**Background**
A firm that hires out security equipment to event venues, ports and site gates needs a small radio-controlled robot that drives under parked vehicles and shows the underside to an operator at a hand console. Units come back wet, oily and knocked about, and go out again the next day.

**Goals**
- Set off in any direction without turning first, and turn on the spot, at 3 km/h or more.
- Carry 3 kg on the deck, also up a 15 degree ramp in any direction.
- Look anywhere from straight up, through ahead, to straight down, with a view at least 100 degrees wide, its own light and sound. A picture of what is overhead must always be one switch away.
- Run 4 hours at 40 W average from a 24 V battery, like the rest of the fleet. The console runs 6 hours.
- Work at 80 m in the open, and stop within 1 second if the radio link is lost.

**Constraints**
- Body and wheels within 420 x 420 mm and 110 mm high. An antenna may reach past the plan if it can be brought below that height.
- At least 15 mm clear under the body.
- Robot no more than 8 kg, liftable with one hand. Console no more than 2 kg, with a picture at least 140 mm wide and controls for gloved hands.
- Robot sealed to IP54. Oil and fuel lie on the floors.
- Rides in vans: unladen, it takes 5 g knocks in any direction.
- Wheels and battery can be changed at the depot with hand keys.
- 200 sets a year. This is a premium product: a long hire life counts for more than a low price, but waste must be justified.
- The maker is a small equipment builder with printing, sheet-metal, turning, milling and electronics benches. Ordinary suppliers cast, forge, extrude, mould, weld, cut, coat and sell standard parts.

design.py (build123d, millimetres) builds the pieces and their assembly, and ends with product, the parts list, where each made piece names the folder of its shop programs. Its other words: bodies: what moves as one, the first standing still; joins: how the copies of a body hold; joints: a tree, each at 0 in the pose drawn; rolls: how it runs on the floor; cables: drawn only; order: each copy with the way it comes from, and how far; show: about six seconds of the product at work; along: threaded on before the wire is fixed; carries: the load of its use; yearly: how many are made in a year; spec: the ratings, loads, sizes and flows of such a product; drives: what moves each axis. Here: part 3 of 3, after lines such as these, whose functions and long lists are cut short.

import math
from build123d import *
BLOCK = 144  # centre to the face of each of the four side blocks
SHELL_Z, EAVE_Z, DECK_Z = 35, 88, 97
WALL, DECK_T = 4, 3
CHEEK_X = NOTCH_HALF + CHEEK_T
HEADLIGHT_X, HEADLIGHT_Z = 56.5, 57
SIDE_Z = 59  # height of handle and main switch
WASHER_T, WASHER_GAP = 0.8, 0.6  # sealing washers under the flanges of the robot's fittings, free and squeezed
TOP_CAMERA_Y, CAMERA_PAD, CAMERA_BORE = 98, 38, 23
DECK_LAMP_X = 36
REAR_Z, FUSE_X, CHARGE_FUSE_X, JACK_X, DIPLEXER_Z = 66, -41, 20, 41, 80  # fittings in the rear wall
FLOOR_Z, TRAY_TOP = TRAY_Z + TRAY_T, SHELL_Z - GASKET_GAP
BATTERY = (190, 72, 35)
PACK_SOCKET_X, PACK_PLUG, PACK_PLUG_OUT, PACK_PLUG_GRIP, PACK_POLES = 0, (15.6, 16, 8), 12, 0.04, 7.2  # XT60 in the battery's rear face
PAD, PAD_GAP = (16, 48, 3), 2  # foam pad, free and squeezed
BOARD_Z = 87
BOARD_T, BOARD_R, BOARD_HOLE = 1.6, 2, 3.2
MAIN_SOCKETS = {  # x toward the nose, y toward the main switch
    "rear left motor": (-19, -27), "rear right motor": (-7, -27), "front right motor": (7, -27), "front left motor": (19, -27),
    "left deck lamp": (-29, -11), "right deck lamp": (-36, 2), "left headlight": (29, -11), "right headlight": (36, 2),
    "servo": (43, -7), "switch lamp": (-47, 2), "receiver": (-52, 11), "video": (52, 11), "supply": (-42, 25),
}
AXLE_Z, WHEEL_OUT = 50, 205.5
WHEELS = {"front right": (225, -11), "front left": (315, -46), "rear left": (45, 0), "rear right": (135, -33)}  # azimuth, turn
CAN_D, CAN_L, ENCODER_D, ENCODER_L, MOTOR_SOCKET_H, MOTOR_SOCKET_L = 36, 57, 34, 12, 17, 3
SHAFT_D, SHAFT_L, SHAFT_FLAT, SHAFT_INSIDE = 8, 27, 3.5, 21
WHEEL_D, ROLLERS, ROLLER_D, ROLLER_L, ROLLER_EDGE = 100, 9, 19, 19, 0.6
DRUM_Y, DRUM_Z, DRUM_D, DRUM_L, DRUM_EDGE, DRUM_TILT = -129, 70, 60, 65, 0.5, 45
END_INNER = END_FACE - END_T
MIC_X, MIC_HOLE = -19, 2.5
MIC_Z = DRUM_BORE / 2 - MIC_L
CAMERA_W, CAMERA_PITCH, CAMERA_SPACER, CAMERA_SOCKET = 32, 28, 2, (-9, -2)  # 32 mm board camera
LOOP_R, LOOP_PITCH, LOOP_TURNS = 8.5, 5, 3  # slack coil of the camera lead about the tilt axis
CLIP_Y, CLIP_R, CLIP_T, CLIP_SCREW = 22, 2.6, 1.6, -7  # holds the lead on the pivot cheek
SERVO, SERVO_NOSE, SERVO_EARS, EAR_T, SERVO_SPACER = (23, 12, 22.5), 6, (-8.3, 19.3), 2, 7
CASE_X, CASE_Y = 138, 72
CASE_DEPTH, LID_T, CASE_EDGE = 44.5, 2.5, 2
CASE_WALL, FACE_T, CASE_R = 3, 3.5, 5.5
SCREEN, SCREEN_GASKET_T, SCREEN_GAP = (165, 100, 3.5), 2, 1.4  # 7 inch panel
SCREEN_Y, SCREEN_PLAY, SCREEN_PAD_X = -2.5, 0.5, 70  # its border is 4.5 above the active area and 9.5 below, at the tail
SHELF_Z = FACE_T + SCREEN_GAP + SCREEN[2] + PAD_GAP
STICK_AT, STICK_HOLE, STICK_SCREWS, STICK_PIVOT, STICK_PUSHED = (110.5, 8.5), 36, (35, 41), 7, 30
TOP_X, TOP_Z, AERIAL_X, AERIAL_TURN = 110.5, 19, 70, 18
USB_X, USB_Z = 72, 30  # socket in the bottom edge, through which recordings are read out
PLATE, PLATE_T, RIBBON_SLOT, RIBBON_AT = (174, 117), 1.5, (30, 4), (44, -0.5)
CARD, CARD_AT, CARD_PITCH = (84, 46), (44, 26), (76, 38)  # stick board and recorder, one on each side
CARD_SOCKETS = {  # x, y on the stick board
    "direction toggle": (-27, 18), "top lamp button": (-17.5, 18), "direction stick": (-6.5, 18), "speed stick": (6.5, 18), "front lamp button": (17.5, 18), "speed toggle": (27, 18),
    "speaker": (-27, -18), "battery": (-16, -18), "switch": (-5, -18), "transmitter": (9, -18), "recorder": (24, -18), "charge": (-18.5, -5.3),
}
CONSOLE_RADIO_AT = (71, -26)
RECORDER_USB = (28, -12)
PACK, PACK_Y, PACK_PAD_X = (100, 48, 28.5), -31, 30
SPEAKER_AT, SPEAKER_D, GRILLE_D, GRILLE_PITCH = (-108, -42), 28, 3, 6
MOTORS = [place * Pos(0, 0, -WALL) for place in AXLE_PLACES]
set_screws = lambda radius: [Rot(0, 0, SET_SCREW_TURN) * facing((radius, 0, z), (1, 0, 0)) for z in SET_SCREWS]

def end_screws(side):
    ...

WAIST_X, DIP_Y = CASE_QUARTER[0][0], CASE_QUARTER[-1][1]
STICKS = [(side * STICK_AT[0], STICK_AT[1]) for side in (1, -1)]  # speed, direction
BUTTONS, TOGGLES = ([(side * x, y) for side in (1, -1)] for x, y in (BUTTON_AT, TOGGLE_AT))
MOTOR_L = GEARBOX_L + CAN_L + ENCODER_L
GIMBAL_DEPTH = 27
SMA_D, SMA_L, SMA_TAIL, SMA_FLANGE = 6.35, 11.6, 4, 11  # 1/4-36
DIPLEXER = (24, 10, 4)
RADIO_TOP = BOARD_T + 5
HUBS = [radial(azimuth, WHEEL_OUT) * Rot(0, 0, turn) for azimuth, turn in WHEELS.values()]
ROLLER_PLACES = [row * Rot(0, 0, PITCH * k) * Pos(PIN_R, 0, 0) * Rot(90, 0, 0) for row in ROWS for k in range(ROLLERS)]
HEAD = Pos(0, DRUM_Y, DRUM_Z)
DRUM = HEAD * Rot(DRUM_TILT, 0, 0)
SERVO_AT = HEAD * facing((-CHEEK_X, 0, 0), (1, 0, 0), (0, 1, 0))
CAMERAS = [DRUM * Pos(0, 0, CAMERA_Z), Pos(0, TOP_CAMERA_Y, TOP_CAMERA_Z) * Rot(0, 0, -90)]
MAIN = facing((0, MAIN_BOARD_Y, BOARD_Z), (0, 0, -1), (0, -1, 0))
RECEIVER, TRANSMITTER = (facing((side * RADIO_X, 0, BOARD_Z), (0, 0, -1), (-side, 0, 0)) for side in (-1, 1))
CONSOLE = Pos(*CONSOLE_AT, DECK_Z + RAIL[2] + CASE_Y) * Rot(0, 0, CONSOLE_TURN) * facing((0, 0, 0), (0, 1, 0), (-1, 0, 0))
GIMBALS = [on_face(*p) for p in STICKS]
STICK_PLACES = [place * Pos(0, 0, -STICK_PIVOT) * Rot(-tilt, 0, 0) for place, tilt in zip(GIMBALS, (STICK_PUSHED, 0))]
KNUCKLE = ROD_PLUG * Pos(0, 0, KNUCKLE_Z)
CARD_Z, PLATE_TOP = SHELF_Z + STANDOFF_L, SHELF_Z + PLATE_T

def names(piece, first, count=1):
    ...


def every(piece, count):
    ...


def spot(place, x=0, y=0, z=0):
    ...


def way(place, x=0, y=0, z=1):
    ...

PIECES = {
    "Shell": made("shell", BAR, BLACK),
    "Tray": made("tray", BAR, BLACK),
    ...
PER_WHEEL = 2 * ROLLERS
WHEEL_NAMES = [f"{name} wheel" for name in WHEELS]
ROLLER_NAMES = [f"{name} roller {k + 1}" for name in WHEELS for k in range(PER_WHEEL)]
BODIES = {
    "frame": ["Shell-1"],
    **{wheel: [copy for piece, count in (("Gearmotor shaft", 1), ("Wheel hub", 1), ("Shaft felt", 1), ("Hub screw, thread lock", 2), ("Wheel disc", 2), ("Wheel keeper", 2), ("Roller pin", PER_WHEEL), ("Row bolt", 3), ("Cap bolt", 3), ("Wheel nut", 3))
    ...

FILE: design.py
JOINTS = [
    *[{"name": wheel, "type": "hinge", "on": "frame", "moves": wheel, "at": spot(place), "axis": way(place)} for wheel, place in zip(WHEEL_NAMES, HUBS)],
    # The servo ends this range; the stop pin meets the end of its slot two degrees further on.
    {"name": "camera tilt", "type": "hinge", "on": "frame", "moves": "drum", "at": spot(HEAD), "axis": [1, 0, 0], "range": [-DRUM_TILT, 180 - DRUM_TILT]},
    *[{"name": name, "type": "hinge", "on": WHEEL_NAMES[k // PER_WHEEL], "moves": name, "at": spot(place), "axis": way(place)} for k, (name, place) in enumerate(zip(ROLLER_NAMES, ROLLER_PLACES))],
    {"name": "antenna fold", "type": "hinge", "on": "frame", "moves": "antenna", "at": spot(KNUCKLE), "axis": way(KNUCKLE, 0, -1, 0), "range": [0, 90], "holds_by": ["Rod antenna plug-1", "Rod antenna-1"]},
    {"name": "console off", "type": "slide", "on": "frame", "moves": "console", "at": spot(CONSOLE), "axis": [0, 0, 1], "range": [0, 60], "loose": True},
    {"name": "speed stick", "type": "ball", "on": "console", "moves": "speed stick", "at": spot(STICK_PLACES[0]), "axis": way(GIMBALS[0]),
     "range": {"tilt": [-2 * STICK_PUSHED, 0], "lean": [-STICK_PUSHED, STICK_PUSHED]}, "holds_by": ["Gimbal-1", "Stick-1"]},
    {"name": "direction stick", "type": "ball", "on": "console", "moves": "direction stick", "at": spot(STICK_PLACES[1]), "axis": way(GIMBALS[1]),
     "range": [-STICK_PUSHED, STICK_PUSHED], "holds_by": ["Gimbal-2", "Stick-2"]},
]

JOINS = [
    *[[tyre, core, "overmould"] for tyre, core in zip(every("Roller", len(ROLLER_NAMES)), every("Roller sleeve", len(ROLLER_NAMES)))],
    *[[copy, "Screen plate-1", "press"] for copy in every("Plate standoff", 12)],
    ["Bearing inner ring-1", "Drive cap-1", "press"], ["Bearing inner ring-2", "Pivot cap-1", "press"],
    ["Stop pin-1", "Pivot cheek-1", "press"], ["Battery plug-1", "Battery-1", "press"], ["Keyed socket cap-1", "Keyed charge socket-1", "press"], *[[grommet, "Tilt servo-1", "press"] for grommet in every("Servo grommet", 2)],
    ["Camera window-1", "Drum-1", "glue"], ["Camera window-2", "Shell-1", "glue"], ["Speaker-1", "Console lid-1", "glue"],
    ["Microphone-1", "Drum-1", "glue"],  # a closed bead of neutral-cure silicone, which seals the hole; a pin through the hole centres the boot while it cures
    *[[f"{lamp} lens-{k}", f"{lamp}-{k}", "glue"] for lamp in ("Headlight", "Deck lamp") for k in (1, 2)],
    ["Screen gasket-1", "Console case-1", "glue"], ["Screen gasket-1", "Screen-1", "glue"],
    *[[pad, "Screen plate-1", "glue"] for pad in every("Screen pad", 2)],
    ["Tray gasket-1", "Tray-1", "glue"], ["Diplexer-1", "Shell-1", "glue"],
    ["Cheek seal-1", "Servo cheek-1", "glue"], ["Cheek seal-2", "Pivot cheek-1", "glue"],
    *[[pad, base, "glue"] for base, first, count in (("Tray-1", 0, 2), ("Battery-1", 2, 2), ("Battery-1", 8, 6), ("Screen plate-1", 4, 2), ("Console battery-1", 4, 2), ("Console lid-1", 6, 2))
      for pad in names("Battery pad", first, count)],
]


def put(copies, direction=None, travel=40, **more):
    return {"put": copies.split(" + ") if isinstance(copies, str) else copies, **({"from": list(direction), "travel": travel} if direction else {}), **more}


def group(name, *steps):
    return {"group": name, "steps": list(steps)}


def wheel_steps(w):
    """Rollers on their pins; both rows are stacked from the inner disc up and bolted, so that nothing loose is turned over; then the hub."""
    # A roller comes from the mould with its sleeve in it
    out, back = way(HUBS[w]), way(HUBS[w], z=-1)
    outer, inner = (range(r * ROLLERS, (r + 1) * ROLLERS) for r in (2 * w, 2 * w + 1))
    steps = [group(f"roller {k + 1}", put(names("Roller sleeve", k)), put(names("Roller", k), way(ROLLER_PLACES[k]), 21), put(names("Roller pin", k), way(ROLLER_PLACES[k]), 26)) for k in (*outer, *inner)]
    stack = [[f"@roller {k + 1}" for k in inner], names("Wheel keeper", 2 * w + 1), names("Wheel keeper", 2 * w), [f"@roller {k + 1}" for k in outer], names("Wheel disc", 2 * w)]
    return steps + [group(WHEEL_NAMES[w], put(names("Wheel disc", 2 * w + 1)), *[put(layer, out, 20) for layer in stack], put(names("Wheel nut", 3 * w, 3), back, 12), put(names("Row bolt", 3 * w, 3), out),
                          put(names("Wheel hub", w), out, 55), put(names("Wheel nut", 12 + 3 * w, 3), back, 12), put(names("Cap bolt", 3 * w, 3), out, 45), put(names("Shaft felt", w), back, 10))]


UP, DOWN, LEFT, RIGHT, AHEAD, ASTERN = (0, 0, 1), (0, 0, -1), (1, 0, 0), (-1, 0, 0), (0, -1, 0), (0, 1, 0)
LID_SIDE, FACE_SIDE = way(CONSOLE), way(CONSOLE, z=-1)
# The shell is filled lying on its deck rails, and all its leads are plugged in while it is open. The tray lies beside it for the one plug of the battery, and then closes it.
ORDER = [
    group("drum",
          group("camera mount", put("Pivot cap-1"), put("Drum O-ring-2", RIGHT, 5), put("Camera carrier-1", RIGHT), put(every("Carrier screw", 2), RIGHT), put(every("Camera spacer", 4), way(DRUM, z=-1), 10),
                put("Camera-1", way(DRUM, z=-1), 20), put(every("Camera screw", 4), way(DRUM, z=-1), 10)),
          group("drive cap", put("Drive cap-1"), put("Drum O-ring-1", LEFT, 5)),
          put("Drum-1"), put("Microphone-1", path=[way(DRUM, z=-5), [20 * v for v in RIGHT]]), put("@camera mount", LEFT, 60), put("@drive cap", RIGHT, 15),
          *[put([f"Drum screw-{k + 1}", f"Drum screw-{k + 3}"], way(DRUM * end_screws(1)[k]), 12) for k in range(2)],
          put("Camera lens-1", way(DRUM), 20), put("Camera window-1", way(DRUM), 10),
          *[step for k, side in ((1, RIGHT), (2, LEFT)) for step in (put(f"Felt washer-{k}", side, 10), put(f"Bearing inner ring-{k} + Bearing outer ring-{k}", side, 10))]),
    group("pivot cheek", put("Pivot cheek-1"), put("Stop pin-1", RIGHT, 10), put("Cheek seal-2", RIGHT, 10)),
    group("servo cheek", put("Servo cheek-1"), put("Cheek seal-1", LEFT, 10)),
    group("servo", put("Tilt servo-1 + Tilt servo output-1"), put(every("Servo grommet", 2), LEFT, 10), put(every("Servo spacer", 2), LEFT, 10)),
    group("head", put("@drum"), put("@pivot cheek", LEFT, 15), put("@servo cheek", RIGHT, 15), put("@servo", RIGHT, 15), put(every("Servo screw", 2), RIGHT, 25),
          put("Cable clip-1", LEFT, 10), put("Clip screw-1", LEFT, 10)),
    group("battery", put("Battery-1"), put(names("Battery pad", 2, 2), UP, 10), put(names("Battery pad", 8, 2), ASTERN, 10), put(names("Battery pad", 10, 2), AHEAD, 10),
          put("Battery pad-13", RIGHT, 10), put("Battery pad-14", LEFT, 10)),
    group("tray", put("Tray-1"), put("Tray gasket-1", UP, 10), put(every("Battery pad", 2), UP, 10), put("@battery", UP, 20),
          put(every("Battery strap", 2), UP, 60), put(every("Strap screw", 4), UP, 15), put("Battery plug-1", ASTERN, 10)),
    *[step for w in range(len(WHEELS)) for step in wheel_steps(w)],
    group("screen plate", put("Screen plate-1"), put(every("Plate standoff", 12), FACE_SIDE, 10), put("Stick board-1 + Recorder board-1 + Control transmitter-1 + Video receiver-1", LID_SIDE, 15),
          put(names("Board screw", 8, 12), LID_SIDE, 15), put(names("Battery pad", 4, 2), LID_SIDE, 10), put("Battery frame-1", LID_SIDE, 10), put("Console battery-1", LID_SIDE, 35),
          put(every("Screen pad", 2), FACE_SIDE, 10)),
    group("lid", put("Console lid-1"), put(["Speaker-1", *names("Battery pad", 6, 2)], FACE_SIDE, 10)),
    group("console", put("Console case-1"), put("Console switch-1 + Console switch button-1", UP, 20), put("Charge socket-1 + Socket cap-1", UP, 20),
          put("Console switch nut-1 + Panel nut-4", path=[[0, 0, -16], [45 * v for v in LID_SIDE]]),
          put(names("Antenna socket", 1, 2), path=[[0, 0, -12], [40 * v for v in LID_SIDE]]), put(names("Antenna socket nut", 1, 2), UP, 12),
          put(every("Lamp button", 2), FACE_SIDE, 20), put(every("Lamp button nut", 2), path=[[13 * v for v in LID_SIDE], [0, 0, -10], [35 * v for v in LID_SIDE]]),
          put(every("Toggle switch", 2), path=[[17 * v for v in LID_SIDE], [0, 0, -10], [45 * v for v in LID_SIDE]]), put(every("Toggle nut", 2), FACE_SIDE, 15),
          put("Screen gasket-1", LID_SIDE, 50), put("Screen-1", LID_SIDE, 50), put("@screen plate", LID_SIDE, 50), put(every("Plate screw, thread lock", 4), LID_SIDE),
          put("USB socket-1", DOWN, 20), put("Panel nut-5", path=[[0, 0, 12], [30 * v for v in LID_SIDE]]),
          *[put(f"Gimbal-{k} + Stick-{k} + Stick tip-{k}", LID_SIDE, 65) for k in (1, 2)], put(every("Gimbal screw", 8), FACE_SIDE, 12),
          put("@lid", LID_SIDE, 15), put(every("Lid screw", 8), LID_SIDE, 12), *[put(f"Stub antenna plug-{k} + Stub antenna-{k}", UP, 10) for k in (1, 2)]),
    put("Shell-1"), put(every("Deck rail", 4), UP, 10), put(every("Rail screw", 8), UP, 15), put(names("Camera spacer", 4, 4), DOWN, 60), put("Camera-2", DOWN, 70), put(names("Camera screw", 4, 4), DOWN, 60), put("Camera lens-2", UP, 20), put("Camera window-2", UP, 10),
    put("Main board-1 + Control receiver-1 + Video transmitter-1", DOWN, 60), put(every("Board screw", 8), DOWN, 60), put("@head", DOWN, 80), put(every("Cheek screw, thread lock", 6), AHEAD, 12),
    put(names("Panel seal", 0, 2), AHEAD, 10), put(names("Panel seal", 2, 2), UP, 10), put(names("Panel seal", 4, 3), ASTERN, 10), put("Panel seal-8", LEFT, 10), put("Vent plug-1", LEFT, 12), put("Main switch seal-1", RIGHT, 10),
    *[step for k in (1, 2) for step in (put(f"Headlight-{k} + Headlight lens-{k}", AHEAD, 15), put(f"Deck lamp-{k} + Deck lamp lens-{k}", UP, 15))],
    put("Main switch-1 + Main switch button-1", RIGHT, 35), put("Main switch nut-1", LEFT, 35),
    put("Handle-1", RIGHT, 20), put(every("Handle screw", 2), RIGHT), put(every("Handle seal ring", 2) + every("Handle seal", 2), LEFT, 12), put(every("Handle nut", 2), LEFT, 12),
    put("Fuse holder-1 + Charge fuse holder-1", ASTERN, 32), put("Keyed charge socket-1 + Keyed socket cap-1", ASTERN, 20), put(every("Panel nut", 3), AHEAD, 26),
    group("antenna socket", put("Antenna socket-1"), put("Antenna socket seal-1", ASTERN, 12)), put("@antenna socket", AHEAD, 14), put("Diplexer-1", AHEAD, 10), put("Antenna socket nut-1", ASTERN, 10),
    *[group(f"motor {w + 1}", put(names("Gearmotor", w) + names("Gearmotor shaft", w)), put(names("Motor O-ring", w), way(place), SHAFT_L + 2)) for w, place in enumerate(MOTORS)],
    *[step for w, place in enumerate(MOTORS) for step in (put(f"@motor {w + 1}", path=[way(place, z=-SHAFT_L - 2), [0, 0, -60]]), put(names("Motor screw, thread lock", 6 * w, 6), way(place), 12))],

    put("@tray", DOWN, 65), put(every("Tray screw", 10), DOWN, 15),
    *[step for w, place in enumerate(HUBS) for step in (put([f"@{WHEEL_NAMES[w]}"], way(place), 20), put(names("Hub screw, thread lock", 2 * w, 2), way(place * set_screws(0)[0]), 15))],
    put("Rod antenna plug-1 + Rod antenna-1", ASTERN, 10), put("@console", UP, 40),
]


def lead(d, finish, *corners, body="frame"):
    """A cable from terminal to terminal through these corners, each rounded to over three diameters."""
    points, radius = [Vector(*p) for p in corners], 3.3 * d
    ways = [(b - a).normalized() for a, b in zip(points, points[1:])]
    marks = [(points[0], ways[0])]
    for k in range(1, len(ways)):
        back = radius * math.tan(math.radians(ways[k - 1].get_angle(ways[k])) / 2)
        marks += [(points[k] - ways[k - 1] * back, ways[k - 1]), (points[k] + ways[k] * back, ways[k])][:2 if back > 0.01 else 1]
    marks.append((points[-1], ways[-1]))
    return {"d": d, "finish": finish, "through": [[body, [round(v, 2) for v in p], [round(v, 4) for v in w]] for p, w in marks]}


def coiled(cable):
    """The drum camera's lead: from its socket in loose turns about the tilt axis, then in to the axis, from where it runs on as this cable."""
    x, climb = CAMERA_SOCKET[0], LOOP_PITCH / (2 * math.pi * LOOP_R)
    end = x + LOOP_TURNS * LOOP_PITCH
    turns = [(x + LOOP_PITCH * k / 4, LOOP_R, (climb, 1, 0)) for k in range(4 * LOOP_TURNS + 1)] + [(end + 1, 7, (0.2, 1, -0.2)), (end + 10.5, 3, (3, 1, -2.8))]
    marks = [["drum", spot(DRUM * Rot(-90 * k, 0, 0), along, 0, r), way(DRUM * Rot(-90 * k, 0, 0), *Vector(heading).normalized())] for k, (along, r, heading) in enumerate(turns)]
    return {**cable, "through": [["drum", spot(DRUM, *CAMERA_SOCKET, LOOP_R), way(DRUM, 0, 1, 0)], *marks[1:], ["drum", spot(DRUM, END_INNER), list(LEFT)], *cable["through"][1:]]}


def console_lead(d, finish, *corners):
    return lead(d, finish, *[spot(CONSOLE, *p) for p in corners], body="console")


def drop(x, y, z, end):
    """The last two corners of a lead that runs at height z and turns onto an upright socket."""
    return (x, y, z), (x, y, end)


PLUG_H = 6
to_main = lambda socket, z, pin=0, high=PLUG_H: drop(*spot(MAIN, MAIN_SOCKETS[socket][0] + pin, MAIN_SOCKETS[socket][1])[:2], z, BOARD_Z - BOARD_T - high)
to_card = lambda socket, z, pin=0: drop(CARD_SOCKETS[socket][0] + pin - CARD_AT[0], CARD_AT[1] + CARD_SOCKETS[socket][1], z, CARD_Z + BOARD_T + PLUG_H)
to_supply = lambda pole, z: to_main("supply", z, 2.5 * pole, 10)
to_radio = lambda place, x, y, z: drop(*spot(place, x, y)[:2], z, BOARD_Z - RADIO_TOP)
to_module = lambda x, y, z: drop(x, y, z, CARD_Z + RADIO_TOP)
motor_tail = lambda place, back: spot(place, MOTOR_SOCKET_H, 0, -MOTOR_L - MOTOR_SOCKET_L - back)
pack_pole = lambda pole, y=0: (PACK_SOCKET_X + pole * PACK_POLES / 2, BATTERY[1] / 2 + PACK_PLUG_OUT + y, FLOOR_Z + PAD_GAP + BATTERY[2] / 2)
HIGH, MID, LOW, SLACK = 84, 72, AXLE_Z + MOTOR_SOCKET_H, 26  # leads cross over the motors, under the main board on two levels, and lie slack in the tray
RED, DARK, GREY, COAX = "red rubber", "black rubber", "grey rubber", "#8a5a2b plastic"
SWITCH_END, FUSE_END, JACK_END, SMA_END = 32 - BLOCK - WASHER_GAP, BLOCK + WASHER_GAP - 28, BLOCK + WASHER_GAP - 15, BLOCK - WALL - WASHER_GAP - SMA_TAIL
DIPLEXER_END, STICK_END, SPEAKER_END = BLOCK - WALL - DIPLEXER[2], GIMBAL_DEPTH, CASE_DEPTH - 4.5
MOTOR_TURNS = {"front right": (-28, -28), "front left": (42, -42), "rear left": (42, 42), "rear right": (-31, 31)}  # where each motor's lead leaves its axle
RADIO_WIRES = [(-3, RED), (-1, DARK), (1, "white rubber"), (3, "yellow rubber")]  # 5 V, ground, TX and RX, by their place in the socket
CLIP_X, TAIL_Y, TAIL_Z = CHEEK_X + CLIP_R, SCREEN_Y - SCREEN[1] / 2, SHELF_Z - PAD_GAP / 2

# Robot rails
#   24 V, 10 A: battery > battery plug > fuse holder > main switch > main board (1.5 mm2). It feeds four bridges, each limited to 2.7 A (1.4 A rated), and both converters. The main switch cuts the drives.
#   Charging, 25.2 V, 3 A: keyed charge socket > 4 A charge fuse > fuse holder > battery plug (0.5 mm2); its minus joins the main board's supply plug. The console's barrel plug does not fit it.
#   12 V, 2 A converter: two headlights and two deck lamps (0.125 A each, one transistor for each pair), the lamp of the main switch, video transmitter and both cameras (0.45 A).
#   5 V, 2 A converter: tilt servo (0.7 A stalled) and control receiver; 3.3 V regulator behind it: microcontroller and four encoders.
#   Commands: control receiver > four wires (5 V, ground, TX, RX) > socket RADIO > the microcontroller's serial port. Half a second without them stops the wheels, which the controller then holds by their encoders.
#   Each motor and its encoder share a six-core lead to their bridge and the controller's inputs. The servo's lead has three cores (5 V, ground, pulse), the video transmitter's three (12 V, ground, camera choice).
#   Each camera's lead is four loose fine-stranded cores in a sleeve (12 V, ground, video, sound), with a JST SH plug at the camera. The microphone goes through the drum camera.
#   Video transmitter and control receiver share the rod antenna through the diplexer.
#   Only the two wires of the battery plug cross from shell to tray. Their slack lies in the rear of the tray, and lets it lie beside the shell. The shell is wired with the battery unplugged.
# Console rails
#   12 V, 2 A: battery > resettable fuse > console switch > stick board > recorder board, which feeds the screen and the video receiver, and is read through the USB socket.
#   Charging, 12.6 V, 1.5 A: charge socket > blocking diode on the stick board > resettable fuse > battery; the socket's pin is dead when no charger is in it.
#   5 V, 1 A converter: control transmitter (four cores: 5 V, ground, TX, RX) and audio amplifier; 3.3 V: microcontroller, sticks, buttons and toggles.
#   The console switch's lead has five cores, one to each lug: 12 V in and out, ground, and red and green from the microcontroller through 220 ohms each.
# Sockets on one board are alike only where their pins are alike, so a swapped lead either doesn't fit or does no harm.
#   Main board: motors JST XH 6, servo XH 3, lamps PH 2, video transmitter PH 3, receiver PH 4, supply XT30.
#   Stick board: battery XH 2, charge XH 3, recorder XH 4, buttons PH 2, toggles PH 3, transmitter PH 4, switch PH 5, speaker ZH 2, sticks ZH 4.
CABLES = [
    *[lead(3.4, DARK, motor_tail(place, 0), (*MOTOR_TURNS[name], LOW), *to_main(f"{name} motor", LOW)) for name, place in zip(WHEELS, MOTORS)],
    lead(2.6, RED, pack_pole(1), pack_pole(1, 12), (40, 70, SLACK), (46, 116, SLACK), (-44, 116, SLACK), (-40, 84, 36), (FUSE_X + 3, 88, REAR_Z), (FUSE_X + 3, FUSE_END, REAR_Z)),
    lead(2.6, DARK, pack_pole(-1), pack_pole(-1, 18), (35, 75, SLACK), (40, 110, SLACK), (-50, 110, SLACK + 6), (-46, 76, 30), (-25, 70, 52), *to_supply(-1, 52)),
    lead(2.6, RED, (FUSE_X - 3, FUSE_END, REAR_Z + 1.2), (FUSE_X - 3, 104, REAR_Z + 1.2), (-52, 84, HIGH), (-86, 52, HIGH), (-96, 30, SIDE_Z + 6), (-100, 6, SIDE_Z + 6), (SWITCH_END + 4, 6, SIDE_Z), (SWITCH_END, 6, SIDE_Z)),
    lead(2.6, RED, (SWITCH_END, -6, SIDE_Z), (SWITCH_END + 6, -6, SIDE_Z), (-88, -6, LOW), (-78, 44, HIGH), (-50, 74, HIGH), (-37, 60, 60), *to_supply(1, 60)),
    *[lead(1.2, colour, (SWITCH_END, -2 * pin, SIDE_Z), (SWITCH_END + 5, -2 * pin, SIDE_Z), (-92, -pin, MID + 3), (-40, 36 - pin, MID), (-12, 38 - pin, MID), *to_main("switch lamp", MID, pin))
      for pin, colour in ((-1, RED), (1, DARK))],
    lead(2.6, RED, (FUSE_X - 3, FUSE_END, REAR_Z - 1.4), (FUSE_X - 3, 106, REAR_Z - 1.4), (-26, 104, 56), (CHARGE_FUSE_X - 3, 104, REAR_Z), (CHARGE_FUSE_X - 3, FUSE_END, REAR_Z)),
    lead(1.6, RED, (CHARGE_FUSE_X + 3, FUSE_END, REAR_Z), (CHARGE_FUSE_X + 3, 110, REAR_Z), (JACK_X - 1.5, 110, REAR_Z), (JACK_X - 1.5, JACK_END, REAR_Z)),
    lead(1.6, DARK, (JACK_X + 1.5, JACK_END, REAR_Z), (JACK_X + 1.5, 100, REAR_Z), *to_main("supply", 62, -4.6, 10)),
    *[lead(2, GREY, (side * HEADLIGHT_X, 12 - BLOCK, HEADLIGHT_Z), (side * HEADLIGHT_X, -96, HEADLIGHT_Z), (side * 20, -58, HEADLIGHT_Z + 6), *to_main(f"{name} headlight", MID)) for side, name in ((-1, "right"), (1, "left"))],
    *[lead(2, GREY, *drop(side * DECK_LAMP_X, TOP_CAMERA_Y, MID, DECK_Z - 12)[::-1], (x, 56, MID), *to_main(f"{name} deck lamp", MID)) for side, x, name in ((-1, 8, "right"), (1, 16, "left"))],
    lead(2, "orange rubber", spot(SERVO_AT, SERVO[0] - SERVO_NOSE, 0, -19), (-64, -102, DRUM_Z), (-30, -68, MID), (0, -62, MID), *to_main("servo", MID)),
    *[lead(1.2, colour, *to_radio(RECEIVER, 10, pin - 11, MID - 2)[::-1], (-44, 42 - pin, MID), (-30, 56 - pin, MID - 2), *to_main("receiver", MID - 2, pin)) for pin, colour in RADIO_WIRES],
    lead(2, GREY, *to_radio(TRANSMITTER, 10, 0, MID)[::-1], (40, -50, MID), *to_main("video", MID - 5)),
    coiled(lead(2, DARK, spot(DRUM, END_INNER), (CLIP_X, DRUM_Y, DRUM_Z), (CLIP_X, -88, DRUM_Z), (56, -76, HIGH), (90, -52, HIGH), (102, -30, MID), *to_radio(TRANSMITTER, 10, -11, MID))),
    lead(1, GREY, spot(DRUM, MIC_X, -4, MIC_Z + 1), spot(DRUM, MIC_X, -19.5, MIC_Z + 1), spot(DRUM, MIC_X, -19.5, LOOP_R), spot(DRUM, MIC_X, -10, LOOP_R), spot(DRUM, CAMERA_SOCKET[0] - 1, -10, LOOP_R), body="drum"),
    lead(2, DARK, spot(CAMERAS[1], *CAMERA_SOCKET, -3), spot(CAMERAS[1], CAMERA_SOCKET[0], 44, -3), (62, 92, HIGH), (94, 56, HIGH), (102, 32, MID), *to_radio(TRANSMITTER, 10, 11, MID)),
    *[lead(1.8, COAX, *to_radio(place, -9, 18, MID)[::-1], (side * 116, 44, MID), (side * 104, 70, HIGH), (side * 62, 112, HIGH), (side * 8, 124, DIPLEXER_Z), (side * 8, DIPLEXER_END, DIPLEXER_Z))
      for side, place in ((-1, RECEIVER), (1, TRANSMITTER))],
    lead(1.8, COAX, (0, DIPLEXER_END, DIPLEXER_Z), (0, 127, DIPLEXER_Z), (0, 127, REAR_Z), (0, SMA_END, REAR_Z)),
    *[console_lead(2, GREY, (x, y + 12, STICK_END), (x, y + 12, 38), *to_card(f"{name} stick", 38)) for name, (x, y) in zip(("speed", "direction"), STICKS)],
    *[console_lead(1.4, GREY, (x, y - 2, FACE_T + 13), (x, y - 2, z), *to_card(f"{name} toggle", z)) for name, (x, y), z in zip(("speed", "direction"), TOGGLES, (42, 42))],
    *[console_lead(1.2, GREY, (x - math.copysign(1.5, x), y - 1, 15), (x - math.copysign(1.5, x), y - 1, 33), (math.copysign(32, x) - CARD_AT[0], 38, 33), *to_card(f"{name} lamp button", 33))
      for name, (x, y) in zip(("front", "top"), BUTTONS)],
    console_lead(2, RED, (TOP_X, CASE_Y - 17, TOP_Z), (TOP_X, 42, TOP_Z), (TOP_X, 42, 41), (0, 6, 41), *to_card("switch", 41)),
    *[console_lead(1.6, colour, (x, PACK_Y + PACK[1] / 2, 34), (x, y, 34), *to_card("battery", 34, pin)) for colour, x, y, pin in ((RED, -38, 1, 1.25), (DARK, -44, -2, -1.25))],
    console_lead(2, DARK, (-TOP_X, CASE_Y - 15, TOP_Z), (-TOP_X, 42, TOP_Z), (-TOP_X, 42, 32.5), *to_card("charge", 32.5)),
    console_lead(2, DARK, (USB_X, 14 - DIP_Y, USB_Z), *to_module(CARD_AT[0] + RECORDER_USB[0], CARD_AT[1] + RECORDER_USB[1], USB_Z)),
    console_lead(1.2, GREY, (SPEAKER_AT[0] + 7, SPEAKER_AT[1], SPEAKER_END), (-90, SPEAKER_AT[1], SPEAKER_END), *to_card("speaker", SPEAKER_END)),
    console_lead(2, GREY, *to_card("transmitter", 37)[::-1], (60, 0, 37), *to_module(CONSOLE_RADIO_AT[0] + 10, CONSOLE_RADIO_AT[1] + 11, 37)),
    console_lead(2, GREY, *to_card("recorder", 31)[::-1], *to_module(CARD_AT[0] - 22, CARD_AT[1] - 17, 31)),
    console_lead(2, DARK, *to_module(CARD_AT[0] - 22, CARD_AT[1] + 17, 30)[::-1], (2, 16, 30), (-65.5, 16, 30), (-65.5, 0, 30), *to_module(10 - CONSOLE_RADIO_AT[0], CONSOLE_RADIO_AT[1] + 11, 30)),
    console_lead(0.4, "white plastic", (0, TAIL_Y, TAIL_Z - 3.5), (0, TAIL_Y - 2, TAIL_Z - 3.5), (0, TAIL_Y - 2, TAIL_Z), (0, -30, TAIL_Z), (RIBBON_AT[0], -30, TAIL_Z),
                 (*RIBBON_AT, TAIL_Z), (*RIBBON_AT, CARD_Z + 3), (RIBBON_AT[0], CARD_AT[1] - 21.5, CARD_Z + 3)),
    *[console_lead(1.2, COAX, (side * AERIAL_X, DIP_Y - CASE_WALL - SMA_TAIL, TOP_Z), (side * AERIAL_X, 53, TOP_Z), (side * AERIAL_X, 53, 35), (side * 79, 46, 35),
                   *to_module(side * CONSOLE_RADIO_AT[0] - 9, CONSOLE_RADIO_AT[1] + 18, 35)) for side in (1, -1)],
]

product = {
    "name": "Under-vehicle inspection robot on four omni wheels, with hand console",
    "yearly": 200,
    "pieces": PIECES,
    "bodies": BODIES,
    "joins": JOINS,
    "joints": JOINTS,
    "drives": [*[{"joint": wheel, "by": names("Gearmotor", w) + names("Gearmotor shaft", w), "rated": 0.9, "peak": 1.8, "speed": 1200, "brake": False} for w, wheel in enumerate(WHEEL_NAMES)],
               {"joint": "camera tilt", "by": ["Tilt servo-1", "Tilt servo output-1"], "rated": 0.1, "peak": 0.3, "speed": 90, "brake": False}],
    "rolls": {"along": list(AHEAD), "wheels": [[wheel, *names("Roller", w * PER_WHEEL, PER_WHEEL)] for w, wheel in enumerate(WHEEL_NAMES)]},
    "cables": CABLES,
    "order": ORDER,
    "carries": [{"on": ["Shell-1"], "newtons": 30}],
    "spec": {"grams": 8700, "volts": 24, "watts": 40, "run_hours": 4, "ip": 54},
    "show": [{"move": {"antenna fold": 90}, "seconds": 0.6}, {"light": True, "seconds": 0.2}, {"move": {"roll": 300, "camera tilt": DRUM_TILT, "direction stick.tilt": 20}, "seconds": 2},
             {"move": {"camera tilt": 100, "direction stick.tilt": 0, "speed stick.tilt": -STICK_PUSHED}, "seconds": 0.8}, {"move": {"camera tilt": -DRUM_TILT}, "seconds": 1.2},
             {"move": {"roll": 0, "camera tilt": 0, "speed stick.tilt": 0}, "seconds": 2}],
}
